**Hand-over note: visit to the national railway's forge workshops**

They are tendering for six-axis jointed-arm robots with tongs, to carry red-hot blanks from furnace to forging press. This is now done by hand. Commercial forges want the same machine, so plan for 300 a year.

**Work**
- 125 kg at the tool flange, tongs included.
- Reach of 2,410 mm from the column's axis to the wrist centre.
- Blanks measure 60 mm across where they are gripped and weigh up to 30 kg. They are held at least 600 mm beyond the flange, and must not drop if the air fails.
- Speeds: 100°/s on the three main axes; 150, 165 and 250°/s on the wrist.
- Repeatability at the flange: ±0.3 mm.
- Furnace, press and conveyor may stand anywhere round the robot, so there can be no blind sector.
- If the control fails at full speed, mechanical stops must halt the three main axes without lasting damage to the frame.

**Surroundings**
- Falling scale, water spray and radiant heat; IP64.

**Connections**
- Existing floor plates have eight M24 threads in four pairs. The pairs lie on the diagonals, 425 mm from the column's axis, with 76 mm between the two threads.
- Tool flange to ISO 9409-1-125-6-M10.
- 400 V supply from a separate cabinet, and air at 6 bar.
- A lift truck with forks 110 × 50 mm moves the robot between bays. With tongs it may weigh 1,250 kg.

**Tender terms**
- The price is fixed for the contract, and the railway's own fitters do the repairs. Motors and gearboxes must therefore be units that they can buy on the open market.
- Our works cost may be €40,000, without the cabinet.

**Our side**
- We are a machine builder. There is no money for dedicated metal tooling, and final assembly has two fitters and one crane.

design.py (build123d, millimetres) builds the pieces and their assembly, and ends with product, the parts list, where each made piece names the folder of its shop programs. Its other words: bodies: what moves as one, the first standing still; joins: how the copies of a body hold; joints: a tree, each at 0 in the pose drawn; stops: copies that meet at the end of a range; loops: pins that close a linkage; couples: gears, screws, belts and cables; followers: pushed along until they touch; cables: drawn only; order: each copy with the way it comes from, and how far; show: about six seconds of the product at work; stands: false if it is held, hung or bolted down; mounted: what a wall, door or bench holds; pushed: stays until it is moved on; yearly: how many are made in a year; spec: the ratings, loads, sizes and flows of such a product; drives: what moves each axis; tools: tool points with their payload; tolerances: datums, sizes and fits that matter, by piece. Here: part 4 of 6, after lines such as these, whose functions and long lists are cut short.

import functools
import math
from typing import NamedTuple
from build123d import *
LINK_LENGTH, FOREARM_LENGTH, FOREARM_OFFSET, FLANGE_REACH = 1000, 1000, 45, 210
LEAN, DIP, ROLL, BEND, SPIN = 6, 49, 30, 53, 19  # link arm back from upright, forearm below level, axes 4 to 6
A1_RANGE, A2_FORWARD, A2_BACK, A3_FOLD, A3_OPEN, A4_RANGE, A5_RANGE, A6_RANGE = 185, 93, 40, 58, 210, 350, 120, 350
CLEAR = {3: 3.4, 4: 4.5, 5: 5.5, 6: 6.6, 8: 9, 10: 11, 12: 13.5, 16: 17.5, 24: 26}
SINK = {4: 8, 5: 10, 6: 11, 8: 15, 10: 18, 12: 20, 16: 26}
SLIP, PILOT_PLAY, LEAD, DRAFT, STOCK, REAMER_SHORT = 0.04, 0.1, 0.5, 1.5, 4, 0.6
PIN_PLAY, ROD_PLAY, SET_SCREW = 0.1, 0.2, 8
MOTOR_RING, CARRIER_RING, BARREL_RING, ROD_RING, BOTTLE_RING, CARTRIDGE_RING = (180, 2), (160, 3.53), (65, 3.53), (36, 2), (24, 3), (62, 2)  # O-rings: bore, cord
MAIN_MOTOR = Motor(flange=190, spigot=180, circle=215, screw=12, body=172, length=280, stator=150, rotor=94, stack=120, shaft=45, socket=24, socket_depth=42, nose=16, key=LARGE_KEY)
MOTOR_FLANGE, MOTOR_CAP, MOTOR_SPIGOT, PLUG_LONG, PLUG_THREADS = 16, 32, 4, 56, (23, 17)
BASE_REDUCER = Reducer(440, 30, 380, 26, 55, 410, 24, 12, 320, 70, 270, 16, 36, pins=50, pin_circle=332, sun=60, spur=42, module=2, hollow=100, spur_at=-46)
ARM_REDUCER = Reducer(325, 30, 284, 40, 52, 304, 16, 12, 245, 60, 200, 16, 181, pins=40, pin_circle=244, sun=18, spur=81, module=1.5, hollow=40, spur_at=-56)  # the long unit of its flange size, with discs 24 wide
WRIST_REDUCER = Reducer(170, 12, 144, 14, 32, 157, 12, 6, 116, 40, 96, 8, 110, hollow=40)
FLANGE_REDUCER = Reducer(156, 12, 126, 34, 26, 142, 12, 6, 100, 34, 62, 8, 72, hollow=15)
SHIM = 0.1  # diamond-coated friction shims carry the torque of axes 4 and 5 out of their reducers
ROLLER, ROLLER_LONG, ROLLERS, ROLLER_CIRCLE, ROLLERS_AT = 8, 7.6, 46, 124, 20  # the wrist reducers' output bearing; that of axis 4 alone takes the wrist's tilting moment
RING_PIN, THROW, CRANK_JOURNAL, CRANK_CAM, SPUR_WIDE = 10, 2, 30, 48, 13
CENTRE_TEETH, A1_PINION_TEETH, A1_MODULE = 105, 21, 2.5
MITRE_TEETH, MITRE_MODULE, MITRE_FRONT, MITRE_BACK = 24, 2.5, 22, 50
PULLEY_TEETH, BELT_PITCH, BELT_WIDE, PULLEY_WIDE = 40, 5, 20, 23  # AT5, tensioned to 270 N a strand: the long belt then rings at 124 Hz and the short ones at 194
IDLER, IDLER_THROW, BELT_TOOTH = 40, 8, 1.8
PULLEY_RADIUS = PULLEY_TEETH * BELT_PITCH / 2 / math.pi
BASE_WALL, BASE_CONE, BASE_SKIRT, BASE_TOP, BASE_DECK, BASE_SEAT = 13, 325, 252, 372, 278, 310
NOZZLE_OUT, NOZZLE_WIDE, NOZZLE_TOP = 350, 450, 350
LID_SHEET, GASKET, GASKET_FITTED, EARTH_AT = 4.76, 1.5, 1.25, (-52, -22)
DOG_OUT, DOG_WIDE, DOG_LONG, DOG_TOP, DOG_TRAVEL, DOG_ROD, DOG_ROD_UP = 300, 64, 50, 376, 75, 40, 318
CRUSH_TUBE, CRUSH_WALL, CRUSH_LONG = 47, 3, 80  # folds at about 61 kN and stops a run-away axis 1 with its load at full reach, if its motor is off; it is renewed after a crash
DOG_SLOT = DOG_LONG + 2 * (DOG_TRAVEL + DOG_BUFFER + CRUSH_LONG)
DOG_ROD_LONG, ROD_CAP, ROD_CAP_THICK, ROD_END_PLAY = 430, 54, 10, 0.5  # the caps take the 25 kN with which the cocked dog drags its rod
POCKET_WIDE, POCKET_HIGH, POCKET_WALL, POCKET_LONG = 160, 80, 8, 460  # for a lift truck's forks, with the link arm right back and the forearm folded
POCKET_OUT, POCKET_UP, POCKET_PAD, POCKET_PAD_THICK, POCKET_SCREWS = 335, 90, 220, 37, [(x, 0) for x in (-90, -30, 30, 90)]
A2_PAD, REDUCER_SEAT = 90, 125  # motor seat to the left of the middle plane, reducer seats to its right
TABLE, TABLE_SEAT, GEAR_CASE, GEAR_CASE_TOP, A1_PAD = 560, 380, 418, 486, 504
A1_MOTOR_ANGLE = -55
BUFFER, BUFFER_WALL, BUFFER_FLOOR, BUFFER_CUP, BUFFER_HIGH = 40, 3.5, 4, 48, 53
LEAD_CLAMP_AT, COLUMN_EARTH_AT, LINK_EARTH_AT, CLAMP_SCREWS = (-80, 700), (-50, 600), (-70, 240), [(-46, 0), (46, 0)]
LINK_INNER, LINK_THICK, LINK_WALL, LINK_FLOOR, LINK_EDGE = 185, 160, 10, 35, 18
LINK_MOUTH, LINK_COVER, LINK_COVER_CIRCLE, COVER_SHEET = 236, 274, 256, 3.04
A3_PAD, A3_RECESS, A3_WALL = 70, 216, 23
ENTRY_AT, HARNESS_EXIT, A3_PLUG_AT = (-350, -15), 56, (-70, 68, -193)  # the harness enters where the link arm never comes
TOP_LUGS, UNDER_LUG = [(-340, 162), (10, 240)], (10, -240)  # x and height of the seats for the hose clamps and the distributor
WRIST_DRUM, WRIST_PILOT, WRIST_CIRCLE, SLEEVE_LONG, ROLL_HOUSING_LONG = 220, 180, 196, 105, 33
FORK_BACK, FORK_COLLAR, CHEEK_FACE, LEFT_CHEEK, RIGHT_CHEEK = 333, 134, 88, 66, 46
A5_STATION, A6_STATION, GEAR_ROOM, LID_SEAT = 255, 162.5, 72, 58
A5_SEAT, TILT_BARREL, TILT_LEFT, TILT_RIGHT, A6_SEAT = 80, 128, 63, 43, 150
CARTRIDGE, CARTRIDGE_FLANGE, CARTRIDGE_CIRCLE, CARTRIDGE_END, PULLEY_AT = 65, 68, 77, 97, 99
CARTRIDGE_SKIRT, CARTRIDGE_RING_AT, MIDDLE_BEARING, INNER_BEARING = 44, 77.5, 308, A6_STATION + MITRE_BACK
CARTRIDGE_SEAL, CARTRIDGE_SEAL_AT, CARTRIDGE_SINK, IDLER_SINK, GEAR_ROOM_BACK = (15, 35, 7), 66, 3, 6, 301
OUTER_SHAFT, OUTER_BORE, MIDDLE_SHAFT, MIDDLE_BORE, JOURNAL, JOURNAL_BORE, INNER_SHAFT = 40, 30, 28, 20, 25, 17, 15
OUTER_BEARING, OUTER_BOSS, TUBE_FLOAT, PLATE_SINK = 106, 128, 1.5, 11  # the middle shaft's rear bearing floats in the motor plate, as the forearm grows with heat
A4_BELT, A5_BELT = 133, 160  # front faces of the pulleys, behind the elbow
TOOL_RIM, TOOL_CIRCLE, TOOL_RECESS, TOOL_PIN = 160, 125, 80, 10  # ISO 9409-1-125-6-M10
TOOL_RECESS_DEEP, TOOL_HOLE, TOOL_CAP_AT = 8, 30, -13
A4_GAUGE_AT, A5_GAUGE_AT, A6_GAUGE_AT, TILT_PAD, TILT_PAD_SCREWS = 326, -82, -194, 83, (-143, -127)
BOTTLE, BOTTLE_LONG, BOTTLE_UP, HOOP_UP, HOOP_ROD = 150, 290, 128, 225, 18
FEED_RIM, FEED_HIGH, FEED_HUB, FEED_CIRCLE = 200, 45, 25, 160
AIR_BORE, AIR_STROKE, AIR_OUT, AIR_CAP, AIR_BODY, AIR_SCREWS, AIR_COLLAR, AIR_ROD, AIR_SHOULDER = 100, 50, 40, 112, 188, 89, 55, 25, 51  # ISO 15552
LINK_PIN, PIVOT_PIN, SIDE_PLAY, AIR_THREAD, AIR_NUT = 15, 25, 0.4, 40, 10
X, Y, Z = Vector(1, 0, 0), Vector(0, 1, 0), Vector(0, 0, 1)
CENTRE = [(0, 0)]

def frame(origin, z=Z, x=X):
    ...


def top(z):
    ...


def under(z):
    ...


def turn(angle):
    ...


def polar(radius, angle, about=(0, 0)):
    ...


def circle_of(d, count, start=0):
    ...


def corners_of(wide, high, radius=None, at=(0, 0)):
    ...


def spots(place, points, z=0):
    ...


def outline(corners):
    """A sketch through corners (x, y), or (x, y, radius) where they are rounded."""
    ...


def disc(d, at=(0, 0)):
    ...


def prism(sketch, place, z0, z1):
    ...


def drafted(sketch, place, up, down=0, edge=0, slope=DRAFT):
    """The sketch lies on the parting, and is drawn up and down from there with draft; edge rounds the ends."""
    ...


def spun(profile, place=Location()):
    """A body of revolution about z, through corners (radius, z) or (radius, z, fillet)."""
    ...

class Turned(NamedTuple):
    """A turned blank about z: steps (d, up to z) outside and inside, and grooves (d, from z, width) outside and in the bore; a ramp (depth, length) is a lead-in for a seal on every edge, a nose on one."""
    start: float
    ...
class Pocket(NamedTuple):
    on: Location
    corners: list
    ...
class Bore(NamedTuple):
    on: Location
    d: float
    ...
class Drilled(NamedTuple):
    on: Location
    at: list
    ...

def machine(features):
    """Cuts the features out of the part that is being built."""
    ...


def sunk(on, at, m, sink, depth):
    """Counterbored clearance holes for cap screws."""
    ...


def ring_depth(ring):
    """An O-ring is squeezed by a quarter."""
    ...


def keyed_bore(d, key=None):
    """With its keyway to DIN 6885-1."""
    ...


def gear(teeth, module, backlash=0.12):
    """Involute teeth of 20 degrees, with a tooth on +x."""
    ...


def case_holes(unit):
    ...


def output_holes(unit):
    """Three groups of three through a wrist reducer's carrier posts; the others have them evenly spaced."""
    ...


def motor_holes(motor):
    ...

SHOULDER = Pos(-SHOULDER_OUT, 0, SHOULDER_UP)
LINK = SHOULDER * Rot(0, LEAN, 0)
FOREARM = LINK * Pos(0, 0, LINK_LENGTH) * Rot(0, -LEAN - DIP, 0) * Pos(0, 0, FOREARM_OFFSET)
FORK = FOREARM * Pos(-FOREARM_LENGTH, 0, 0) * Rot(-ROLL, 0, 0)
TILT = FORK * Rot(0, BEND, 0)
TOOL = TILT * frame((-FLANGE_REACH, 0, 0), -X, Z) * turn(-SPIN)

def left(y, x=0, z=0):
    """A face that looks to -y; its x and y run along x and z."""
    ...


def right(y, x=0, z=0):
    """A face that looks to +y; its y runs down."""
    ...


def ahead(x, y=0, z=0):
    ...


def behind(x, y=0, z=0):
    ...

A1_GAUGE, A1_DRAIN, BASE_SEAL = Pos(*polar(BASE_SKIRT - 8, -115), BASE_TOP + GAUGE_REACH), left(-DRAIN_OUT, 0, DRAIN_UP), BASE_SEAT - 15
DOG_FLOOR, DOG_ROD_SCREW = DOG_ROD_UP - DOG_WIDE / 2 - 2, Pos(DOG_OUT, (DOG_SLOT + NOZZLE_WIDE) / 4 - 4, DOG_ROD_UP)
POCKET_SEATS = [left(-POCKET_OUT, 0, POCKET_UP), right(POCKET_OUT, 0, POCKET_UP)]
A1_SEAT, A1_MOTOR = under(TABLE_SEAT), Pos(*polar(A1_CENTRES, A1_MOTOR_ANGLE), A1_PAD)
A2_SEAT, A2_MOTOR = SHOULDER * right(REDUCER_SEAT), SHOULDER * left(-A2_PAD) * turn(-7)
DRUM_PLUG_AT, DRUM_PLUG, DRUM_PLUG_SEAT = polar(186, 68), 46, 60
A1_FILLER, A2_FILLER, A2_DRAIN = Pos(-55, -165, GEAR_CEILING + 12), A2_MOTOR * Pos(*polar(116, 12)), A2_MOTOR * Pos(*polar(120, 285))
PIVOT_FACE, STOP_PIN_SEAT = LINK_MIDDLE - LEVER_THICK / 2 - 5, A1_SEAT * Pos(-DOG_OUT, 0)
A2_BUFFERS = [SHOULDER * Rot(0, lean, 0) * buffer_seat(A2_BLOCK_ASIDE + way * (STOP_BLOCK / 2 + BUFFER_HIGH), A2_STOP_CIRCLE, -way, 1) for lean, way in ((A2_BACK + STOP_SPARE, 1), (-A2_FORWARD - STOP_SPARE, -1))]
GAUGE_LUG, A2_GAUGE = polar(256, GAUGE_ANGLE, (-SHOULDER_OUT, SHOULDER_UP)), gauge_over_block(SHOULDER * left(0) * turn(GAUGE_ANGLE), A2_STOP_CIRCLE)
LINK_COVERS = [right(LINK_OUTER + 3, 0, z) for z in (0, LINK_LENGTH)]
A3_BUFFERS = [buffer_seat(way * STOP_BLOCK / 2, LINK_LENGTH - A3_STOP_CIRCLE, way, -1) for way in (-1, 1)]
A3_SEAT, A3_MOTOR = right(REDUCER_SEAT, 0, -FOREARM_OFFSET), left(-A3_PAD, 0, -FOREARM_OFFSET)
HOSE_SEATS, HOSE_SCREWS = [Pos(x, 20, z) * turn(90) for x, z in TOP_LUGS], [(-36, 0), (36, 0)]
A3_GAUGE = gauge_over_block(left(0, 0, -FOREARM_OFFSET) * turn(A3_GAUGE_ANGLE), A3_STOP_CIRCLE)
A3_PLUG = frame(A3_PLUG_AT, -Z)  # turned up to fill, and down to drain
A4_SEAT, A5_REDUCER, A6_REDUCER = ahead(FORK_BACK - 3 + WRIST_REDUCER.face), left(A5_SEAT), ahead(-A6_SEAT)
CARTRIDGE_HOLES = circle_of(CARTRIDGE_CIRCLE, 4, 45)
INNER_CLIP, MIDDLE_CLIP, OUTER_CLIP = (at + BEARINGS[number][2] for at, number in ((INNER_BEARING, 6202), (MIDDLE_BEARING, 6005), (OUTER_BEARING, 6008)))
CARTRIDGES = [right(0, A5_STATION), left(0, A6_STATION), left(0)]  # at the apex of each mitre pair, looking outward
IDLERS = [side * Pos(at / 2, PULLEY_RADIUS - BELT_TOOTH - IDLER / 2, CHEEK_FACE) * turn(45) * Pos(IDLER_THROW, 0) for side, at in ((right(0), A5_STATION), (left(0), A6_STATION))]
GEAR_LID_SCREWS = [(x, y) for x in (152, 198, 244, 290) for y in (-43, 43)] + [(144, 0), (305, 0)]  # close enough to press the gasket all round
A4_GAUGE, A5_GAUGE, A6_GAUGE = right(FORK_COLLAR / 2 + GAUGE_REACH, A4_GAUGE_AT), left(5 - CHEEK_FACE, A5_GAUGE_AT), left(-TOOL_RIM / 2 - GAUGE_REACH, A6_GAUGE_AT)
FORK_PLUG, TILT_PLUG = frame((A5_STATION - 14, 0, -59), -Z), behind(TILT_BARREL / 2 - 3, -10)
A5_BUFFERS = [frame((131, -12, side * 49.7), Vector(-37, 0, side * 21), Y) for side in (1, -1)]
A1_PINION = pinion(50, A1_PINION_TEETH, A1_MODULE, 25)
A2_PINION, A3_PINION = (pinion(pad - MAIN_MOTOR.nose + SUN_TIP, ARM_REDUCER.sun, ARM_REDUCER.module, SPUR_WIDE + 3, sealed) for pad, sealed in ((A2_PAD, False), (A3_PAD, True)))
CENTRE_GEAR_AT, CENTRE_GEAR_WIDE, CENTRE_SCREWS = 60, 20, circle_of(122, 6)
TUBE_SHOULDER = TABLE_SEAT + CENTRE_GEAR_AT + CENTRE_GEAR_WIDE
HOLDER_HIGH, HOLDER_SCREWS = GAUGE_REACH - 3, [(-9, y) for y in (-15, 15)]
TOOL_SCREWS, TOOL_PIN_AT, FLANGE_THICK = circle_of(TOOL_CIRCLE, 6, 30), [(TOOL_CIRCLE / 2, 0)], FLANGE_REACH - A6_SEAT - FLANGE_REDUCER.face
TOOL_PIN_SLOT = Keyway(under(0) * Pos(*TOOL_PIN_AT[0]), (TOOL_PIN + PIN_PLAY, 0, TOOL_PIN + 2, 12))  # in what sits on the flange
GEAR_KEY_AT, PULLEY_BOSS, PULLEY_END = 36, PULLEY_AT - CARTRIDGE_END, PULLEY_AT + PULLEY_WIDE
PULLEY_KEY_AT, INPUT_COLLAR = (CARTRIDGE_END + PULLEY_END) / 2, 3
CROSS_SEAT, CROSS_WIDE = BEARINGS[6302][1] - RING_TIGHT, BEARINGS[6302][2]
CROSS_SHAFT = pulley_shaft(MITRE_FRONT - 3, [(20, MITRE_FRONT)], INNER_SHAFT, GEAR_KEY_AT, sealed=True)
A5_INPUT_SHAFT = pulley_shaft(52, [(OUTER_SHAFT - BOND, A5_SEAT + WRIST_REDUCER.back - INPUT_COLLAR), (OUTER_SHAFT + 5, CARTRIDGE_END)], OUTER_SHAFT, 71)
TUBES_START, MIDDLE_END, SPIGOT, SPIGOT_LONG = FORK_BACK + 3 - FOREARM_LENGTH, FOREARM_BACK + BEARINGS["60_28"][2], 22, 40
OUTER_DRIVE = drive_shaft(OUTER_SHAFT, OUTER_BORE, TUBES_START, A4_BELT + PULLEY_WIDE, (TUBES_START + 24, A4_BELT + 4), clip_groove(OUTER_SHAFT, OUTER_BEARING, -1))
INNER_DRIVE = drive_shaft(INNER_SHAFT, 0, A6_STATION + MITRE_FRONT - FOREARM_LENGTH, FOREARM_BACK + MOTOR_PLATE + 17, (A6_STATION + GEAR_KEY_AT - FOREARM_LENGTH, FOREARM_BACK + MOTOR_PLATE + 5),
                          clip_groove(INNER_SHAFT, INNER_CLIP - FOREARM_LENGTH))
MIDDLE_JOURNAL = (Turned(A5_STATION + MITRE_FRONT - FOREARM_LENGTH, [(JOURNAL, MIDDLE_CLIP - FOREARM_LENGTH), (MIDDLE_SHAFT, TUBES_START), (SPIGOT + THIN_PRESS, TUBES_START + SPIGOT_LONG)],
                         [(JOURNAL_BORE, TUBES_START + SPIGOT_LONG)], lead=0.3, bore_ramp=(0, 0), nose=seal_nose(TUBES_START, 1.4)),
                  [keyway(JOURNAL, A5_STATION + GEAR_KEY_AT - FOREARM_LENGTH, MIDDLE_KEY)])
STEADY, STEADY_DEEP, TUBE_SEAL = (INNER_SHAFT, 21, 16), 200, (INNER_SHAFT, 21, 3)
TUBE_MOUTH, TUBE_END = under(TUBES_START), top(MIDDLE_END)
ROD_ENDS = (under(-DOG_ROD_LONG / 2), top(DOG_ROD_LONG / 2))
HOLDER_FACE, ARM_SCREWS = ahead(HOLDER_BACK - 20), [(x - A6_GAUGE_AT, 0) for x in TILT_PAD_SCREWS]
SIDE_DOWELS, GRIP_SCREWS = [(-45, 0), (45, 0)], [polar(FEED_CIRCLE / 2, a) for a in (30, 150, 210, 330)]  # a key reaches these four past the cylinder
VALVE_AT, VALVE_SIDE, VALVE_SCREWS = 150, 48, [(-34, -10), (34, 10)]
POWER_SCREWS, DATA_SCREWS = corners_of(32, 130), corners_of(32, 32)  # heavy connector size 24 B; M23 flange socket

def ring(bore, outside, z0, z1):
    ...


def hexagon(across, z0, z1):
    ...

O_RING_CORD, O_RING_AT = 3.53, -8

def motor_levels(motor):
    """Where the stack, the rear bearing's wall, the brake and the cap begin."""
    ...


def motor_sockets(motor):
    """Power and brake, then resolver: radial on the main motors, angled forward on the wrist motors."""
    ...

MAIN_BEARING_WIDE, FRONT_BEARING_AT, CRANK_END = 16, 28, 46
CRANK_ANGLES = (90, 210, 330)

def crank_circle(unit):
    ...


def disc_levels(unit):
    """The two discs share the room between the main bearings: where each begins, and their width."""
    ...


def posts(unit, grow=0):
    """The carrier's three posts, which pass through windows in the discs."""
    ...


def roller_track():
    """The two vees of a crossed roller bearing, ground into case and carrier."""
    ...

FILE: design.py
@functools.cache
def make_carrier(unit):
    with BuildPart() as part:
        if unit.pins:
            (levels, wide), back = disc_levels(unit), unit.spur_at + SPUR_WIDE + 3
            add(Turned(back, [(unit.output - PILOT_PLAY, unit.face)], [(unit.hollow, unit.face)], lead=1).solid())
            add(prism(disc(unit.pilot) - posts(unit), top(0), levels[0] - 1, levels[1] + wide + 1), mode=Mode.SUBTRACT)
            if unit is ARM_REDUCER:
                add(ring(0, unit.hollow + 2, unit.face - 12, unit.face - 4))  # sealing cap
            machine([Drilled(under(back), [polar(crank_circle(unit), -a) for a in CRANK_ANGLES], CRANK_JOURNAL + 0.1, CRANK_END - back, "flat"), Drilled(top(unit.face), output_holes(unit), unit.out_screw, 28, "flat")])
        else:
            lip = [(unit.hollow + 12, 4 - unit.back)] if unit is WRIST_REDUCER else []
            add(Turned(-unit.back, [(unit.output - SLIP, unit.face)], [*lip, (unit.hollow + 16.1, unit.face - 3), (unit.hollow + 10, unit.face)]).solid())
            if unit is WRIST_REDUCER:
                add(ring(unit.output - 2, ROLLER_CIRCLE - 2, ROLLERS_AT - ROLLER, ROLLERS_AT + ROLLER))
                add(roller_track(), mode=Mode.SUBTRACT)
            through = sunk(under(-unit.back), output_holes(unit), unit.out_screw, 9, unit.back + unit.face)
            machine(through if unit is WRIST_REDUCER else [Drilled(top(unit.face), output_holes(unit), unit.out_screw, 19, "flat")])
    return part.part


@functools.cache
def make_lobed_disc(unit):
    radius, count = unit.pin_circle / 2, unit.pins
    points = []
    for k in range(8 * (count - 1)):
        angle = 45 * k / (count - 1)
        normal = (Vector(polar(radius, angle)) - Vector(polar(THROW * count, count * angle))).normalized()
        points.append(Vector(polar(radius, angle)) - Vector(polar(THROW, count * angle)) - normal * (RING_PIN / 2 + 0.15))
    with BuildPart() as part:
        with BuildSketch():
            with BuildLine():
                for k in range(0, len(points), 2):
                    ThreePointArc(points[k - 1], points[k], points[k + 1])
            make_face()
            Circle(unit.hollow / 2 + 3, mode=Mode.SUBTRACT)
            with PolarLocations(crank_circle(unit), 3, CRANK_ANGLES[0]):
                Circle(CRANK_CAM / 2 + 0.05, mode=Mode.SUBTRACT)
            add(posts(unit, THROW + 1), mode=Mode.SUBTRACT)
        extrude(amount=disc_levels(unit)[1] / 2, both=True)
    return part.part


@functools.cache
def make_crankshaft(unit):
    """Two cams half a turn apart, with their rollers, and the spur gear."""
    levels, wide = disc_levels(unit)
    with BuildPart() as part:
        add(ring(0, CRANK_JOURNAL, unit.spur_at, CRANK_END - 0.2))
        for way, z in zip((1, -1), levels):
            add(prism(disc(CRANK_CAM, (way * THROW, 0)), top(z), 0, wide))
        add(prism(gear(unit.spur, unit.module), turn(180 / unit.spur - 90), unit.spur_at, unit.spur_at + SPUR_WIDE))
    return part.part


def make_sun_sleeve():
    unit = BASE_REDUCER
    with BuildPart() as part:
        add(Turned(-CENTRE_GEAR_AT - 10, [(100 - SLIP, -CENTRE_GEAR_AT), (138, unit.spur_at - 2), (unit.hollow - 0.1, -12)]).solid())
        add(prism(gear(unit.sun, unit.module), top(unit.spur_at), -2, SPUR_WIDE + 1))
        add(ring(0, 92, -CENTRE_GEAR_AT - 10, 0), mode=Mode.SUBTRACT)
        machine([Drilled(under(-CENTRE_GEAR_AT), CENTRE_SCREWS, 6, 11.8, "flat")])
    return part.part


@functools.cache
def make_reducer_input(unit):
    with BuildPart() as part:
        if unit is WRIST_REDUCER:
            add(Turned(INPUT_COLLAR - unit.back, [(unit.hollow + 11.9, 4.2 - unit.back), (unit.hollow + 16, unit.face - 3.2)], lead=0).solid())
        else:  # held between its shaft's bearing and a circlip, like a pulley
            add(Turned(CARTRIDGE_END - A6_SEAT, [(22, PULLEY_AT - A6_SEAT), (unit.hollow + 16, unit.face - 3.2)], [(0, PULLEY_END - A6_SEAT), (25, unit.face - 3.2)], lead=0).solid())
        add(prism(keyed_bore(unit.hollow), top(0), -A6_SEAT, unit.face), mode=Mode.SUBTRACT)
    return part.part


# ================================================================ bought: wrist gearing
GEAR_SCREW_AT, PULLEY_SCREW, PULLEY_ROOT = 40, right(0, 0, PULLEY_WIDE / 2), PULLEY_RADIUS - 1.9
PULLEY_HUBS = {INNER_SHAFT: (22, PULLEY_BOSS), OUTER_SHAFT: (48, A4_BELT - OUTER_CLIP)}  # by bore: diameter, length


@functools.cache
def make_mitre_gear(bore, back):
    """Straight teeth about z, with the cone's apex at the origin."""
    pitch, m, slant = MITRE_TEETH * MITRE_MODULE / 2, MITRE_MODULE, math.sqrt(0.5)
    root, toe = (pitch - 1.25 * m * slant, pitch + 1.25 * m * slant), 0.72
    with BuildPart() as tooth:
        for size in (1, toe):
            with BuildSketch(Plane((size * pitch, 0, size * pitch), x_dir=(1, 0, -1), z_dir=(1, 0, 1))):
                with BuildLine():
                    flank = [(size * m * x, size * m * y) for x, y in ((-1.7, 1.02), (0, 0.74), (1, 0.3))]
                    for side in (1, -1):
                        ThreePointArc(*[(x, side * y) for x, y in flank])
                    for x, y in flank[::2]:
                        Line((x, y), (x, -y))
                make_face()
        loft()
    with BuildPart() as part:
        hub = bore / 2 + 8.5
        add(spun([(0, MITRE_FRONT), (root[0] * MITRE_FRONT / root[1], MITRE_FRONT), (1.02 * root[0], 1.02 * root[1]), (root[0] - 1, 34.5), (hub, 34.5), (hub, 44), (bore / 2 + 3, 44), (bore / 2 + 3, back), (0, back)]))
        with PolarLocations(0, MITRE_TEETH):
            add(tooth.part)
        add(prism(keyed_bore(bore), top(0), 0, back), mode=Mode.SUBTRACT)
        machine([Drilled(right(hub, 0, GEAR_SCREW_AT), CENTRE, 5, 10, "flat")])
    return part.part


@functools.cache
def make_pulley(bore, flanged=True):
    """From z = 0 up; a hub bears on a bearing's inner ring, and those on the two tubes have a set screw in a tooth gap."""
    with BuildPart() as part:
        with BuildSketch():
            Circle(PULLEY_RADIUS - 0.6)
            with PolarLocations(PULLEY_RADIUS, PULLEY_TEETH):
                Polygon((0, 2.2), (-1.9, 1.35), (-1.9, -1.35), (0, -2.2), align=None, mode=Mode.SUBTRACT)
        extrude(amount=PULLEY_WIDE)
        if flanged:
            add([ring(0, 68, 0, 1), ring(0, 68, PULLEY_WIDE - 1, PULLEY_WIDE)])
        if bore in PULLEY_HUBS:
            add(ring(0, PULLEY_HUBS[bore][0], -PULLEY_HUBS[bore][1], 0))
        if bore != INNER_SHAFT:
            machine([Drilled(PULLEY_SCREW * top(PULLEY_RADIUS), CENTRE, 5, PULLEY_RADIUS, "flat")])
        add(prism(keyed_bore(bore), top(0), -PULLEY_WIDE, 2 * PULLEY_WIDE), mode=Mode.SUBTRACT)
    return part.part


def make_idler():
    """About its screw."""
    with BuildPart() as part:
        add([ring(0, 22, 0, PULLEY_AT - CHEEK_FACE), Pos(-IDLER_THROW, 0, -CHEEK_FACE) * Turned(PULLEY_AT, [(IDLER, PULLEY_END)]).solid()])
        machine(sunk(top(PULLEY_END - CHEEK_FACE), CENTRE, 8, IDLER_SINK, PULLEY_END - CHEEK_FACE))
    return part.part


@functools.cache
def make_belt(centres):
    """Round two pulleys, at the origin and at x = centres."""
    half = centres + math.pi * PULLEY_RADIUS

    def point(s, out):
        if s >= half:
            x, y = point(s - half, out)
            return centres - x, -y
        return (s, PULLEY_RADIUS + out) if s < centres else polar(PULLEY_RADIUS + out, 90 - math.degrees((s - centres) / PULLEY_RADIUS), (centres, 0))

    with BuildPart() as part:
        with BuildSketch(Plane.XY.offset((PULLEY_WIDE - BELT_WIDE) / 2)):
            with Locations((centres / 2, 0)):
                SlotCenterToCenter(centres, 2 * PULLEY_RADIUS + 1.8)
            teeth = [point((k + 0.5) * BELT_PITCH + s, out) for k in range(round(2 * half / BELT_PITCH)) for s, out in ((-1.75, -0.58), (-1.25, -BELT_TOOTH), (1.25, -BELT_TOOTH), (1.75, -0.58))]
            Polygon(*teeth[::-1], align=None, mode=Mode.SUBTRACT)
        extrude(amount=BELT_WIDE)
    return part.part


# ================================================================ bought: fluid and electric units
def make_accumulator():
    """Screwed in at z = 0; the gas valve is at its far end."""
    r = BOTTLE / 2
    with BuildPart() as part:
        add(spun([(5, -16), (11, -16), (11, 0), (20, 0), (20, 16), (r, 16, 52), (r, BOTTLE_LONG + 6, 60), (12, BOTTLE_LONG + 6), (12, BOTTLE_LONG + 24, 2), (0, BOTTLE_LONG + 24),
                  (0, BOTTLE_LONG - 2), (r - 7, BOTTLE_LONG - 2, 53), (r - 7, 23, 45), (5, 23)]))
        add(hexagon(41, 0, 12) - ring(0, 10, 0, 12))
    return part.part


def make_pressure_gauge():
    with BuildPart() as part:
        add([Turned(-12, [(12, 16), (50, 42)], lead=1).solid(), hexagon(17, 0, 12)])
        machine([Bore(top(42), 44, 2, lead=1)])
    return part.part


def make_fill_coupling():
    """A hose opens it, to fill the oil, to bleed it, or to let its pressure down."""
    with BuildPart() as part:
        add([Turned(-12, [(12, 12), (19, 34)], lead=1).solid(), hexagon(17, 0, 9)])
    return part.part


def make_breather():
    with BuildPart() as part:
        add([Turned(-8, [(10, 0), (12, 14)], lead=1).solid(), hexagon(14, 0, 7)])
        add(ring(0, 6, -8, 11), mode=Mode.SUBTRACT)
    return part.part


AIR_PORTS = [behind(AIR_CAP / 2, 0, -28) * turn(180), behind(AIR_CAP / 2, 0, 24 - AIR_BODY)]  # to open; to close
AIR_SWITCHES, PILOT_PORT = [behind((AIR_CAP - 3) / 2, -22, 69 - AIR_BODY + out) for out in (0, AIR_OUT)], behind(26, 0, 18)


def make_air_cylinder():
    """Its front face lies on z = 0."""
    with BuildPart() as part:
        add(prism(outline(corners_of(AIR_CAP - 3, AIR_CAP - 3, 13)), top(0), -AIR_BODY, 0))
        for z in (-48, -AIR_BODY):
            add(prism(outline(corners_of(AIR_CAP, AIR_CAP, 11)), top(z), 0, 48))
        add(ring(0, AIR_COLLAR, -AIR_BODY - 4, 38))
        add([ring(0, AIR_BORE, 48 - AIR_BODY, -48), ring(0, AIR_ROD + 0.2, -48, 38)], mode=Mode.SUBTRACT)
        machine([Drilled(top(0), corners_of(AIR_SCREWS, AIR_SCREWS), 10, 16, "flat"), *[Drilled(port, CENTRE, 20.96, 10, "flat") for port in AIR_PORTS], *[Drilled(port, CENTRE, 12, 34) for port in AIR_PORTS]])
        add(prism(disc(8, (30, 0)), top(0), 24 - AIR_BODY, -28), mode=Mode.SUBTRACT)
        machine([Pocket(AIR_SWITCHES[0], corners_of(88, 5, at=(25, 0)), 4)])
    return part.part


def make_air_rod():
    return Turned(48.1 - AIR_BODY, [(AIR_BORE - 0.2, -48.1 - AIR_STROKE), (AIR_ROD, AIR_SHOULDER), (20, AIR_SHOULDER + AIR_THREAD)]).solid()


def make_cylinder_switch():
    return prism(outline(corners_of(26, 5, 1)), top(0), -4, 1)


def pilot_fitting(body, high):
    """G1/2, for a hose of 10, with a swivelling branch for a pilot hose of 4."""
    with BuildPart() as part:
        add([ring(0, 20.96, -9, 0), hexagon(24, 0, 7), ring(0, body, 7, high - 14), ring(0, 18, 7, high), PILOT_PORT * ring(0, 10, -26, 0)])
        add([ring(0, 8, -9, high), PILOT_PORT * ring(0, 2.5, -26, 0)], mode=Mode.SUBTRACT)
    return part.part


FITTING_HIGH, CHECK_HIGH = 40, 60


def make_air_fitting():
    return pilot_fitting(20, FITTING_HIGH)


def make_check_valve():
    """It shuts the closing air in, so the tongs keep their hold if the supply fails, until air to open them lifts it."""
    return pilot_fitting(28, CHECK_HIGH)


FEED_INLET, FEED_OUTLETS = right(FEED_RIM / 2 + 36, 0, 5), [turn(a) * behind(FEED_RIM / 2 + 14, 0, FEED_HIGH - 10) for a in (-14, -30)]  # air; current


def make_feed_rotor():
    """ISO 9409-1-125-6-M10 toward the robot: the spigot centres it, and the flange's pin clocks it in a radial slot."""
    with BuildPart() as part:
        add(Turned(-6, [(TOOL_RECESS - SLIP, 0), (TOOL_RIM, FEED_HUB), (FEED_RIM, FEED_HIGH)], [(48, FEED_HIGH - TOOL_RECESS_DEEP), (TOOL_RECESS, FEED_HIGH)]).solid())
        add([outlet * ring(0, 18, -16, 0) for outlet in FEED_OUTLETS])
        machine([*sunk(top(FEED_HIGH), TOOL_SCREWS, 10, FEED_HIGH - 11, FEED_HIGH), TOOL_PIN_SLOT,
                 Drilled(top(FEED_HIGH), TOOL_PIN_AT, TOOL_PIN, 12), Drilled(top(FEED_HIGH), GRIP_SCREWS, 10, 17, "flat")])
    return part.part


def make_feed_stator():
    """A ring round the rotor, with a gland for the sleeved hoses, and a torque arm that reaches back to the tilting body."""
    holes = [(0, FLANGE_REACH + x) for x in TILT_PAD_SCREWS]
    with BuildPart() as part:
        add([ring(TOOL_RIM + 0.1, FEED_RIM, 1, FEED_HUB - 0.1), FEED_INLET * ring(0, 36, -50, 0)])
        add(prism(outline(corners_of(22, 100, 4, (0, 40))), right(TILT_PAD), 0, 12))
        machine([Drilled(right(TILT_PAD + 12), holes, CLEAR[5], 12)])
    return part.part


def make_air_inlet():
    with BuildPart() as part:
        add([ring(0, 16, -18, 0), hexagon(22, 0, 6), ring(0, 18, 6, 24)])
        add(ring(0, 8, -18, 24), mode=Mode.SUBTRACT)
    return part.part


VALVE_PORTS = [Pos(x, 0, 53) for x in (-16, 16)] + [left(-30, x, 22) for x in (-20, 10)]  # to open; to close; supply; plug of both solenoids


def make_valve():
    with BuildPart() as part:
        extrude(outline(corners_of(92, 34, 3)), 40)
        for side in (-1, 1):  # solenoids
            add(prism(outline(corners_of(40, 30, 5, (side * 66, 0))), top(0), 4, 52))
        for port in VALVE_PORTS:
            add(port * ring(8, 18, -14, 0))
        machine([Drilled(top(40), VALVE_SCREWS, SINK[4], 28, "flat"), Drilled(top(40), VALVE_SCREWS, CLEAR[4], 40)])
    return part.part


TRUNKS, TRUNK_UP, DRESS_HOSE, DRESS_UP = [(-22, 24), (6, 16), (28, 12)], 22, 48, 32  # across the clamp, diameter: power, resolvers, air
LEADS = [(10, 13), (30, 8), (-12, 13), (-30, 8)]  # the same: power and resolver of motor 1, and of motor 2


def clamp(ways, up, screws):
    """Two jaws of plastic that two screws draw round the hoses."""
    with BuildPart() as part:
        extrude(outline(corners_of(2 * screws[1][0] + 18, 30, 4)), 2 * up)
        machine([*[Drilled(left(-15, x, up), CENTRE, d, 30) for x, d in ways], *sunk(top(2 * up), screws, 6, 2 * up - 13, 2 * up)])
    return part.part


def make_harness_clamp():
    return clamp(TRUNKS, TRUNK_UP, CLAMP_SCREWS)


def make_lead_clamp():
    return clamp(LEADS, TRUNK_UP, CLAMP_SCREWS)


def make_hose_clamp():
    return clamp([(0, DRESS_HOSE - 1)], DRESS_UP, HOSE_SCREWS)


HOSE_EYES = [Vector(x, 20, z + DRESS_UP) for x, z in TOP_LUGS[::-1]]


def make_dress_hose():
    """The conduit that shields the gripper's air hose and valve lead along the forearm."""
    rear, front = HOSE_EYES
    with BuildPart() as part:
        with BuildLine() as path:
            FilletPolyline(rear + 50 * X, rear - 45 * X, front + 45 * X, front - 70 * X, radius=200)
        with BuildSketch(Plane(path.wire() @ 0, z_dir=path.wire() % 0)):
            Circle(DRESS_HOSE / 2)
            Circle(DRESS_HOSE / 2 - 4, mode=Mode.SUBTRACT)
        sweep()
    return part.part


OUTLETS = [frame((-80, y, z), -X, Z) for y in (-39, -13, 13, 39) for z in (46, 20)]
TOOL_OUTLETS = [right(75, x, 44) for x in (40, 14)]


def make_distributor():
    with BuildPart() as part:
        add(drafted(outline(corners_of(130, 120, 10)), top(0), 64, edge=4, slope=1))
        add([gland * hexagon(20, -18, 0) for gland in OUTLETS + TOOL_OUTLETS])
        machine([*sunk(top(64), HOSE_SCREWS, 6, 51, 64), Bore(under(0), HARNESS_EXIT, 10)])
    return part.part


def make_power_socket():
    with BuildPart() as part:
        extrude(outline(corners_of(44, 142, 5)), 4)
        add(prism(outline(corners_of(43, 118, 4)), top(0), 0, 28))
        add(prism(outline(corners_of(34, 108, 3)), top(0), -18, 0))
        machine([Pocket(top(28), corners_of(36, 110, 3), 10), Drilled(top(18), [(x, y) for x in (-10, 0, 10) for y in range(-44, 45, 8)], 3, 10, "flat"), Drilled(top(4), POWER_SCREWS, CLEAR[4], 4)])
    return part.part


def make_data_socket():
    with BuildPart() as part:
        extrude(outline(corners_of(42, 42, 5)), 4)
        add(ring(0, 23, -14, 24))
        machine([Bore(top(24), 19, 10), Drilled(top(14), circle_of(13, 9), 1.5, 8, "flat"), Drilled(top(4), DATA_SCREWS, CLEAR[4], 4)])
    return part.part


# ================================================================ putting it together
PLACES, BODIES, JOINS, JOINTS, COUPLES, LOOPS, FLOWS, DRIVES = {}, {"base": []}, [], [], [], [], [], {}


def xyz(vector):
    return [round(c, 4) for c in Vector(vector)]


def along(place, vector=Z):
    """A direction of a place, in the robot's frame."""
    return (place * Pos(vector)).position - place.position


def fit(name, body, *places, pressed_in=None, join="press"):
    """Enters copies of a piece on a body, and gives their names."""
    entered = PLACES.setdefault(name, [])
    names = [f"{name}-{len(entered) + k + 1}" for k in range(len(places))]
    entered += places
    BODIES.setdefault(body, []).extend(names)
    JOINS.extend([copy, pressed_in[0], join] for copy in names if pressed_in)
    return names


def put(names, place=Location(), travel=0):
    """A step of the order: the copies come in along the z of a place, from so far."""
    return {"put": names, "from": xyz(along(place) * math.copysign(1, travel)), "travel": abs(travel)} if travel else {"put": names}


def steer(names, place, *moves):
    return {"put": names, "path": [xyz(along(place, move)) for move in moves]}


def group(name, steps, place, travel):
    return [{"group": name, "steps": steps}, put(["@" + name], place, travel)]


def screws(m, length, body, on, at, sink=0):
    """Class 12.9 on the reducers, 10.9 elsewhere; all go in with thread lock, which also seals those in through holes."""
    return put(fit(f"Screw M{m}x{length}", body, *spots(on, at, -sink)), on, length + sink)


def key(body, shaft, way):
    return put(fit("Key {}x{}x{}".format(*way.key), body, shaft * way.on), shaft * way.on, 8)


def circlip(d, body, place, shaft, *way_out):
    """Into the groove of the latest copy of that shaft."""
    names = fit(f"Circlip {d}", body, place)
    JOINS.append([names[0], f"{shaft}-{len(PLACES[shaft])}", "snap"])
    return steer(names, Location(), 10 * along(place), *way_out) if way_out else put(names, place, 30)


def bore_circlip(d, body, place, housing, travel):
    return put(fit(f"Bore circlip {d}", body, place, pressed_in=housing, join="snap"), place, travel)


def bearing(number, place, shaft_body, housing_body, housing, shaft=None):
    return fit(f"Inner ring {number}", shaft_body, place, pressed_in=shaft) + fit(f"Outer ring {number}", housing_body, place, pressed_in=housing)


def screwed_in(name, body, *places, travel=25):
    return [put(fit(name, body, place), place, travel) for place in places]


def buffers(body, *seats):
    """A crush cup on each seat, with its screw inside it, and a rubber cap."""
    steps = []
    for seat in seats:
        cup, mouth = fit("Crush cup", body, seat), seat * top(BUFFER_CUP)
        steps += [put(cup, seat, 20), screws(8, 16, body, mouth, CENTRE, BUFFER_CUP - BUFFER_FLOOR), put(fit("Buffer cap", body, mouth, pressed_in=cup), seat, 20)]
    return steps


def hinge(name, on, place, moves=None, **words):
    JOINTS.append({"name": name, "type": "hinge", "on": on, "moves": moves or name, "at": xyz(place.position), "axis": xyz(along(place)), **words})


def couple(follows, drive, ratio, between, **words):
    COUPLES.append({"follows": follows, "drive": drive, "ratio": ratio, "between": between, **words})


def loop(between, place):
    LOOPS.append({"between": between, "at": xyz(place.position), "axis": xyz(along(place))})


def servo(axis, kind, seat, body, shaft_name, shaft, shaft_cuts, shoulder=0):
    """A motor on its seat, with the keyed shaft or pinion that is bonded into its rotor."""
    size, rotor_body = "Main motor" if kind is MAIN_MOTOR else "Wrist motor", f"{axis} rotor" if shaft_name else "inner shaft"
    parts = {part: fit(f"{size} {part}", body, seat) for part in ("housing", "cap", "shaft plug", "stator", "brake", "resolver")}
    rotor = fit(f"{size} rotor", rotor_body, shaft * under(shoulder - kind.nose))
    unit = sum(parts.values(), rotor) + fit(f"{size} bearing", body, seat, seat * top(motor_levels(kind)[1]))
    DRIVES[axis] = parts["stator"] + rotor
    if not shaft_name:  # the middle wrist motor slides onto the inner shaft
        return [put(unit)]
    hinge(rotor_body, body, shaft * top(shoulder - kind.nose))
    keyed = [put(fit(shaft_name, rotor_body, shaft, pressed_in=rotor, join="glue")), key(rotor_body, shaft, shaft_cuts[0])]
    return [put(unit), *group(f"{axis} motor shaft", keyed, shaft, 50)]


def mount(axis, kind, seat, body, steps, travel):
    """The motor goes onto its seat, and gets its screws and its two plugs."""
    plugs = [fit(name, body, seat * socket)[0] for name, socket in zip(("Motor plug", "Resolver plug"), motor_sockets(kind))]
    sealed = [face_ring(MOTOR_RING, seat, body)] if kind is MAIN_MOTOR else []
    return [*sealed, *group(f"{axis} motor", steps, seat, travel), screws(kind.screw, 35 if kind is MAIN_MOTOR else 30, body, seat * top(MOTOR_FLANGE), motor_holes(kind)), put(plugs, seat * motor_sockets(kind)[0], 20)]


def main_reducer(axis, unit, seat, angle, case_body, carrier_body):
    """The copies of a two-stage unit whose carrier has turned by an angle; three cranks swing the two discs."""
    size, carrier = "Base reducer" if unit is BASE_REDUCER else "Arm reducer", seat * turn(angle)
    pins, output = fit(f"{size} ring pins", case_body, seat), fit(f"{size} carrier", carrier_body, carrier)
    names = fit(f"{size} case", case_body, seat) + pins + output + fit(f"{size} bearing", case_body, *[seat * top(z) for z in (-unit.back, FRONT_BEARING_AT)])
    cranks = [carrier * Pos(*polar(crank_circle(unit), a)) * turn(-unit.pins * angle) for a in CRANK_ANGLES]
    shafts, discs, (levels, wide) = [], [], disc_levels(unit)
    for k, crank in enumerate(cranks, 1):
        shafts += fit(f"{size} crankshaft", f"{axis} crank {k}", crank)
        hinge(f"{axis} crank {k}", carrier_body, crank * top(-20))
    for k, (way, z) in enumerate(zip((1, -1), levels), 1):
        discs += fit(f"{size} disc", f"{axis} disc {k}", carrier * Pos(*polar(way * THROW, -unit.pins * angle), z + wide / 2) * Rot(0, 90 - 90 * way, 0))
        hinge(f"{axis} disc {k}", f"{axis} crank 1", cranks[0] * Pos(way * THROW, 0, z + wide / 2))
    if axis == "A2":
        couple("A2 crank 1", axis, -unit.pins, shafts[:1] + output, unit=True)
        couple("A2 disc 1", "A2 crank 1", -1, [discs[0], shafts[0]], unit=True)
    else:
        couple(f"{axis} disc 1", axis, unit.pins if axis == "A1" else -unit.pins, discs[:1] + pins, unit=True)
        couple(f"{axis} crank 1", f"{axis} disc 1", -1, [shafts[0], discs[0]], unit=True)
    couple(f"{axis} disc 2", f"{axis} crank 1", -1, [discs[1], shafts[0]], unit=True)
    for k in (2, 3):
        couple(f"{axis} crank {k}", f"{axis} disc 1", -1, [shafts[k - 1], discs[0]], unit=True)
    return shafts + discs + names


def sprung_on(names):
    return {"put": names, "in_place": "wound"}  # a ring is stretched or tucked into its groove, and a belt is laid round its pulleys


def o_ring(unit, seat, body):
    return sprung_on(fit(f"O-ring {unit.pilot - 8}", body, seat * top(O_RING_AT)))


def face_ring(size, seat, body):
    return put(fit(f"O-ring {size[0]}", body, seat * top(-ring_depth(size) / 2)), seat, 20)


def shoulder_drive(axis, seat, angle, motor_seat, pad, case_body, carrier_body, pinion_data):
    """Axes 2 and 3 are built alike: the steps of the reducer, and those of the motor."""
    unit = ARM_REDUCER
    names = main_reducer(axis, unit, seat, angle, case_body, carrier_body)
    pinion_at = seat * top(MAIN_MOTOR.nose - pad - REDUCER_SEAT) * turn(90 + unit.ratio * angle)
    motor = servo(axis, MAIN_MOTOR, motor_seat, case_body, f"{axis} pinion", pinion_at, pinion_data[1])
    couple(f"{axis} rotor", f"{axis} crank 1", -unit.ratio / unit.pins, [f"{axis} pinion-1", names[0]])
    return ([*group(f"{axis} reducer", [put(names), o_ring(unit, seat, case_body)], seat, 60), screws(12, 50, case_body, seat * top(unit.flange_high), case_holes(unit))],
            mount(axis, MAIN_MOTOR, motor_seat, case_body, motor, 260))


def build_base():
    dog, ends = left(0, DOG_OUT, DOG_ROD_UP), (right(-DOG_SLOT / 2, DOG_OUT, DOG_ROD_UP), left(DOG_SLOT / 2, DOG_OUT, DOG_ROD_UP))
    base = fit("Base", "base", Location())
    JOINTS.append({"name": "dog", "type": "slide", "on": "base", "moves": "dog", "at": xyz(dog.position), "axis": [0, 1, 0], "range": [-DOG_TRAVEL, DOG_TRAVEL]})
    return [put(base), put(fit("Seal 80x100x10", "base", top(BASE_SEAL), pressed_in=base), top(0), 20), face_ring(CARRIER_RING, top(BASE_SEAT), "base"),
            put(fit("Stop dog", "dog", dog) + fit("Crush tube", "base", *ends), top(0), 70), put(fit("Stop sleeve", "base", *[end * top(CRUSH_LONG) for end in ends], pressed_in=["Stop rod-1"]), top(0), 70),
            put(fit("Stop rod", "base", dog), dog, NOZZLE_WIDE), set_screw("base", DOG_ROD_SCREW, DOG_ROD),
            *[step for end in ROD_ENDS for step in (put(fit("Stop rod cap", "base", dog * end), dog * end, 20), screws(16, 40, "base", dog * end * top(ROD_CAP_THICK), CENTRE))],
            *[step for seat in POCKET_SEATS for step in (put(fit("Fork pocket", "base", seat), seat, 20), screws(16, 30, "base", seat * top(POCKET_WIDE), POCKET_SCREWS, POCKET_WIDE - POCKET_WALL))],
            *screwed_in("Oil plug", "base", A1_DRAIN)]

def build_column():
    unit, sun = BASE_REDUCER, A1_SEAT * turn(90)
    gear_at = sun * top(-CENTRE_GEAR_AT - CENTRE_GEAR_WIDE)
    hinge("A1", "base", top(TABLE_SEAT), "column", range=[-A1_RANGE, A1_RANGE])
    hinge("A1 sun", "column", sun * top(-CENTRE_GEAR_AT))
    column, wheel, sleeve = fit("Column", "column", Location()), fit("Centre gear", "A1 sun", gear_at), fit("Base reducer sun", "A1 sun", sun)
    names = main_reducer("A1", unit, A1_SEAT, 0, "column", "base")
    reducer = [put(names + sleeve), o_ring(unit, A1_SEAT, "column"), put(wheel, gear_at, -20), screws(6, 30, "A1 sun", gear_at * under(0), CENTRE_SCREWS),
               put(bearing(6816, top(TUBE_SHOULDER - 10), "column", "A1 sun", wheel, ["Cable tube-1"]), top(0), 15)]
    table = [put(column), put(fit("Cable tube", "column", top(TUBE_SHOULDER), pressed_in=column), top(0), -130), *group("A1 reducer", reducer, A1_SEAT, 180),
             screws(12, 50, "column", A1_SEAT * top(unit.flange_high), case_holes(unit)), put(fit("Stop pin", "column", STOP_PIN_SEAT, pressed_in=column), A1_SEAT, 45)]
    bearing_angle, step_up = -A1_MOTOR_ANGLE, CENTRE_TEETH / A1_PINION_TEETH
    pinion_at = A1_MOTOR * under(-MAIN_MOTOR.nose) * turn(bearing_angle + 180 + 180 / A1_PINION_TEETH + (bearing_angle - 90) * step_up)
    motor = servo("A1", MAIN_MOTOR, A1_MOTOR * turn(180), "column", "A1 pinion", pinion_at, A1_PINION[1])
    couple("A1 sun", "A1 crank 1", -unit.ratio / unit.pins, sleeve + names[:1], unit=True)
    couple("A1 rotor", "A1 sun", -step_up, ["A1 pinion-1"] + wheel)
    return [*group("column", table, top(0), 100), screws(16, 55, "base", under(BASE_DECK + 2), output_holes(unit)), *mount("A1", MAIN_MOTOR, A1_MOTOR * turn(180), "column", motor, 70),
            *sum(shoulder_drive("A2", A2_SEAT, LEAN, A2_MOTOR, A2_PAD, "column", "link", A2_PINION), []),
            *screwed_in("Oil plug", "column", A1_FILLER, A2_FILLER, A2_DRAIN, travel=100), put(fit("Drum cap", "column", SHOULDER * left(-DRUM_PLUG_SEAT) * Pos(*DRUM_PLUG_AT), pressed_in=column), left(0), 20),
            *buffers("column", *A2_BUFFERS), *screwed_in("Gauge cartridge", "column", A1_GAUGE, A2_GAUGE, travel=45)]


def build_link():
    hinge("A2", "column", A2_SEAT, "link", range=[-A2_FORWARD - LEAN, A2_BACK - LEAN])
    link = fit("Link arm", "link", LINK)
    dressed = [put(link), put(fit("Bush 40x44x40", "link", LEVER_EYE_AT, pressed_in=link), LEVER_EYE_AT, -50),
               *buffers("link", *[LINK * seat for seat in A3_BUFFERS])]
    return [*group("link arm", dressed, A2_SEAT, 80), screws(16, 55, "link", LINK * right(LINK_INNER + LINK_FLOOR - 5), output_holes(ARM_REDUCER))]


def build_forearm():
    seat, wall = FOREARM * A3_SEAT, FOREARM * right(A3_WALL + 4, 0, -FOREARM_OFFSET)
    hinge("A3", "link", seat, "forearm", range=[LEAN + DIP - A3_FOLD, LEAN + DIP + A3_OPEN])
    forearm = fit("Forearm", "forearm", FOREARM)
    reducer, motor = shoulder_drive("A3", seat, LEAN + DIP, FOREARM * A3_MOTOR, A3_PAD, "forearm", "link", A3_PINION)
    # A sleeve in the open gear room backs the bearing's inner ring while the pinion goes in; the seal then slides over the pinion's nose, and the reducer onto its teeth
    arm = [put(forearm), put(bearing(6007, wall, "A3 rotor", "forearm", forearm, ["A3 pinion-1"]), wall, 110), *motor,
           put(fit("Seal 35x62x7", "forearm", wall * top(15), pressed_in=forearm), wall, 100), *reducer, *screwed_in("Gauge cartridge", "forearm", FOREARM * A3_GAUGE),
           *screwed_in("Oil plug", "forearm", FOREARM * A3_PLUG)]
    steps = [*group("forearm", arm, seat, -70), screws(16, 55, "link", LINK * right(LINK_INNER + LINK_FLOOR - 5, 0, LINK_LENGTH), output_holes(ARM_REDUCER))]
    for cover in (LINK * place for place in LINK_COVERS):
        steps += [put(fit("Link cover", "link", cover), cover, 20), screws(6, 12, "link", cover * top(COVER_SHEET), circle_of(LINK_COVER_CIRCLE, 6))]
    return steps


def set_screw(body, on, d, travel=12):
    """Onto a shaft or rod of d whose axis passes through the place."""
    place = on * top(d / 2 + SET_SCREW)
    return put(fit("Set screw M5x8", body, place), place, travel)


def pulley_end(body, name, shaft, cuts, pulley="Pulley 15 plain"):
    """Key, pulley and circlip on the end of a shaft. Each belt is hooked round a flanged pulley, and then slides onto a plain one."""
    return [key(body, shaft, cuts[1]), put(fit(pulley, body, shaft * top(PULLEY_AT)), shaft, 40), circlip(INNER_SHAFT, body, shaft * top(PULLEY_END), name)]


def cartridge(name, seat, body, phase, pulley="", against=None):
    """A cross shaft with its mitre gear, in two bearings; the whole goes into its bore as one. The seal follows the shaft, on a fitting sleeve over groove and keyway."""
    shaft = seat * turn(phase)
    hinge(name, against or body, shaft * top(MITRE_BACK + 5))
    housing = fit("Bearing cartridge", body, seat)
    geared = [put(fit("Cross shaft", name, shaft)), key(name, shaft, CROSS_SHAFT[1][0]), put(fit("Mitre gear 15", name, shaft), shaft, 110)]
    steps = [put(housing), sprung_on(fit(f"O-ring {CARTRIDGE_RING[0]}", body, seat * top(CARTRIDGE_RING_AT))), put(bearing(6302, seat * top(MITRE_BACK), name, body, housing), seat, -25),
             *group(f"{name} geared", geared, seat, -90), put(fit("Seal 15x35x7", body, seat * under(CARTRIDGE_SEAL_AT + CARTRIDGE_SEAL[2]), pressed_in=housing), seat, 70),
             put(bearing(6302, seat * top(CARTRIDGE_END - CROSS_WIDE), name, body, housing), seat, 50),
             *(pulley_end(name, "Cross shaft", shaft, CROSS_SHAFT[1], pulley) if pulley else [key(name, shaft, CROSS_SHAFT[1][1])])]
    return [*group(f"{name} cartridge", steps, seat, 140), screws(4, 16, body, seat * top(CARTRIDGE_END), CARTRIDGE_HOLES, CARTRIDGE_SINK)]


def on(body, piece):
    """The copy of a piece that a body carries."""
    return next(copy for copy in BODIES[body] if copy.startswith(piece))


def belt(length, place, body, follows, drive):
    names = fit(f"Belt {length}", body, place)
    COUPLES.append({"follows": follows, "drive": drive, "between": [on(follows, "Pulley"), on(drive, "Pulley")], "belt": names[0]})
    return sprung_on(names)


def mitre_pair(follows, drive):
    couple(follows, drive, -1, [on(follows, "Mitre"), on(drive, "Mitre")])


def wrist_reducer(axis, unit, case, carrier, shaft):
    """Each of case, carrier and shaft is a body and a place."""
    size = "Wrist reducer" if unit is WRIST_REDUCER else "Flange reducer"
    names = fit(f"{size} input", *shaft) + fit(f"{size} carrier", *carrier) + fit(f"{size} case", *case)
    couple(shaft[0], axis, unit.ratio, names[:2], unit=True)
    return names + fit(f"{size} crossed rollers", *case) if unit is WRIST_REDUCER else names


def friction_shim(body, seat, travel):
    """Laid dry on a casting's seat, before the wrist reducer's output is screwed down on it."""
    return put(fit("Friction shim", body, seat), seat, travel)


def gauge_holder(name, body, seat, face, holes):
    return [put(fit(f"{name} gauge holder", body, seat), seat * face, 20), screws(5, 20, body, seat * face, holes, 10), *screwed_in("Gauge cartridge", body, seat)]


def build_tilting_body():
    seat, phase = TILT * A6_REDUCER, 90 + 180 / MITRE_TEETH - BEND
    hinge("A6", "tilt", seat, "flange", range=[SPIN - A6_RANGE, SPIN + A6_RANGE])
    body = fit("Tilting body", "tilt", TILT)
    steps = [put(body), *cartridge("A6 input", TILT * ahead(0), "tilt", phase)]
    flange = fit("Tool flange", "flange", TOOL)
    return [*steps, put(wrist_reducer("A6", FLANGE_REDUCER, ("tilt", seat), ("flange", TOOL * top(A6_SEAT - FLANGE_REACH)), ("A6 input", seat * turn(phase))), seat, 70),
            screws(6, 25, "tilt", seat * top(FLANGE_REDUCER.flange_high), case_holes(FLANGE_REDUCER)), circlip(INNER_SHAFT, "A6 input", TILT * ahead(-PULLEY_END), "Cross shaft"),
            put(flange, TOOL, 20), screws(8, 25, "flange", TOOL * top(-TOOL_RECESS_DEEP), output_holes(FLANGE_REDUCER), 9), put(fit("Flange cap", "flange", TOOL * top(TOOL_CAP_AT), pressed_in=flange), TOOL, 30),
            put(bearing(6813, TILT * left(-CARTRIDGE_SKIRT), "fork", "tilt", body, ["Bearing cartridge-4"]), TILT * left(0), 25), put(fit("Seal 65x85x8", "tilt", TILT * right(-TILT_LEFT), pressed_in=body), TILT * left(0), 20),
            *screwed_in("Oil plug", "tilt", TILT * TILT_PLUG), *gauge_holder("Flange", "tilt", TILT * A6_GAUGE, top(0), ARM_SCREWS)]


def build_wrist():
    """On the bench, with its three shafts."""
    roll_seat, bend_seat, a5_shaft = WRIST * A4_SEAT, FORK * A5_REDUCER, FORK * right(0) * turn(PULLEY_PHASE)
    rear_apex, front_apex = (SHAFTS * top(x - FOREARM_LENGTH) for x in (A5_STATION, A6_STATION))
    hinge("A4", "forearm", roll_seat, "fork", range=[-ROLL - A4_RANGE, A4_RANGE - ROLL])
    hinge("A5", "fork", FORK * right(RIGHT_CHEEK + 20), "tilt", range=[-BEND - A5_RANGE, A5_RANGE - BEND])
    hinge("outer shaft", "forearm", SHAFTS * top((OUTER_BEARING + OUTER_CLIP) / 2))
    hinge("middle shaft", "fork", rear_apex * top(LONG_MITRE_BACK + 6))
    hinge("inner shaft", "fork", front_apex * top(MITRE_BACK + 5))
    hinge("A5 input", "fork", a5_shaft * top(A5_SEAT))
    fork = fit("Fork", "fork", FORK)
    tube, steady = fit("Middle shaft", "middle shaft", SHAFTS), SHAFTS * TUBE_MOUTH * top(-STEADY_DEEP)
    middle = [put(tube), put(fit("Needle cage", "inner shaft", steady) + fit("Needle cup", "middle shaft", steady, pressed_in=tube), SHAFTS, -STEADY_DEEP - 10),
              put(fit("Middle journal", "middle shaft", SHAFTS, pressed_in=tube), SHAFTS, -SPIGOT_LONG - 10),
              put(bearing(6005, rear_apex * top(LONG_MITRE_BACK), "middle shaft", "fork", fork), SHAFTS, -60), key("middle shaft", SHAFTS, MIDDLE_JOURNAL[1][0])]
    inner = [put(fit("Inner shaft", "inner shaft", SHAFTS)), circlip(INNER_SHAFT, "inner shaft", SHAFTS * top(INNER_CLIP - FOREARM_LENGTH), "Inner shaft", along(SHAFTS, -60 * Z))]
    roll = wrist_reducer("A4", WRIST_REDUCER, ("forearm", roll_seat), ("fork", FORK * A4_SEAT), ("outer shaft", SHAFTS * under(A4_SEAT.position.X - FOREARM_LENGTH)))
    bend = wrist_reducer("A5", WRIST_REDUCER, ("fork", bend_seat), ("tilt", TILT * A5_REDUCER * turn(180)), ("A5 input", a5_shaft * under(A5_SEAT)))
    housed = [put(fit("Roll housing", "forearm", NOSE * top(SLEEVE_LONG))), put(roll, roll_seat, -50), screws(6, 25, "forearm", roll_seat * under(-WRIST_REDUCER.flange_high), case_holes(WRIST_REDUCER)),
              *gauge_holder("Roll", "forearm", WRIST * A4_GAUGE, HOLDER_FACE, HOLDER_SCREWS)]
    steps = [
        put(fork), steer(bearing(6202, front_apex * top(MITRE_BACK), "inner shaft", "fork", None), FORK, 25 * X, 100 * Z), bore_circlip(35, "fork", FORK * behind(INNER_CLIP), fork, 120),
        steer(fit("Mitre gear 25", "middle shaft", rear_apex), FORK, -30 * X, 120 * Z), *group("inner shaft", inner, SHAFTS, 160),
        steer(fit("Key 5x5x16", "inner shaft", SHAFTS * INNER_DRIVE[1][0].on), FORK, along(Rot(ROLL - SHAFT_PHASE, 0, 0), 10 * Y), 100 * Z),
        steer(fit("Mitre gear 15", "inner shaft", front_apex), FORK, -29 * X, 120 * Z), set_screw("inner shaft", front_apex * right(0, 0, GEAR_SCREW_AT), INNER_SHAFT),
        *group("middle shaft", middle, SHAFTS, 960), set_screw("middle shaft", rear_apex * right(0, 0, GEAR_SCREW_AT), JOURNAL),
        bore_circlip(47, "fork", FORK * behind(MIDDLE_CLIP), fork, 920), put(fit("Seal 28x47x7", "fork", FORK * ahead(FORK_BACK - 3.5), pressed_in=fork), SHAFTS, 920),
        put(fit("Seal 15x21x3", "middle shaft", SHAFTS * TUBE_END * under(-1), pressed_in=tube), SHAFTS, 40),
        friction_shim("fork", FORK * behind(FORK_BACK - 3 - SHIM), 920), *group("roll unit", housed, SHAFTS, 900), screws(8, 65, "fork", FORK * A4_SEAT * under(-WRIST_REDUCER.back), output_holes(WRIST_REDUCER), 9),
        *group("outer shaft", [put(fit("Outer shaft", "outer shaft", SHAFTS)), key("outer shaft", SHAFTS, OUTER_DRIVE[1][0])], SHAFTS, 900),
        *screwed_in("Buffer 20x8", "fork", *[FORK * seat for seat in A5_BUFFERS], travel=10), *screwed_in("Oil plug", "fork", FORK * FORK_PLUG),
        *group("tilting body", build_tilting_body(), FORK * ahead(0), 200), *screwed_in("Gauge cartridge", "fork", FORK * A5_GAUGE),
        friction_shim("tilt", TILT * right(TILT_RIGHT - 3 - SHIM) * turn(180), 80), put(bend, bend_seat, -80), screws(6, 25, "fork", bend_seat * under(-WRIST_REDUCER.flange_high), case_holes(WRIST_REDUCER)),
        screws(8, 60, "tilt", TILT * A5_REDUCER * turn(180) * under(-WRIST_REDUCER.back), output_holes(WRIST_REDUCER), 9),
        *group("A5 input shaft", [put(fit("A5 input shaft", "A5 input", a5_shaft, pressed_in=bend, join="glue")), key("A5 input", a5_shaft, A5_INPUT_SHAFT[1][0]), *pulley_end("A5 input", "A5 input shaft", a5_shaft, A5_INPUT_SHAFT[1])], a5_shaft, 50)]
    for name, seat, phase, pulley in zip(("A5 cross", "A6 cross", "A6 bend"), CARTRIDGES, (PULLEY_PHASE, PULLEY_PHASE, 0), ("Pulley 15", "Pulley 15", "Pulley 15 plain")):
        steps += cartridge(name, FORK * seat, "fork", phase, pulley, against="tilt" if name == "A6 bend" else None)  # that on the bend axis turns with axis 5 too
    mitre_pair("A6 bend", "A6 input")
    steps += [belt(710, FORK * right(PULLEY_AT), "fork", "A5 cross", "A5 input"), belt(525, FORK * left(-PULLEY_AT, A6_STATION) * turn(180), "fork", "A6 cross", "A6 bend")]
    mitre_pair("middle shaft", "A5 cross")
    mitre_pair("inner shaft", "A6 cross")
    for seat in (FORK * place for place in IDLERS):
        steps += [put(fit("Idler", "fork", seat), seat, 45), screws(8, 40, "fork", seat * top(PULLEY_END - CHEEK_FACE), CENTRE, IDLER_SINK)]
    lid = FORK * top(LID_SEAT + GASKET_FITTED)
    return [*steps, put(fit("Lid gasket", "fork", FORK * top(LID_SEAT)), FORK, 40), put(fit("Gear lid", "fork", lid), FORK, 40), screws(4, 10, "fork", lid * top(COVER_SHEET), GEAR_LID_SCREWS)]
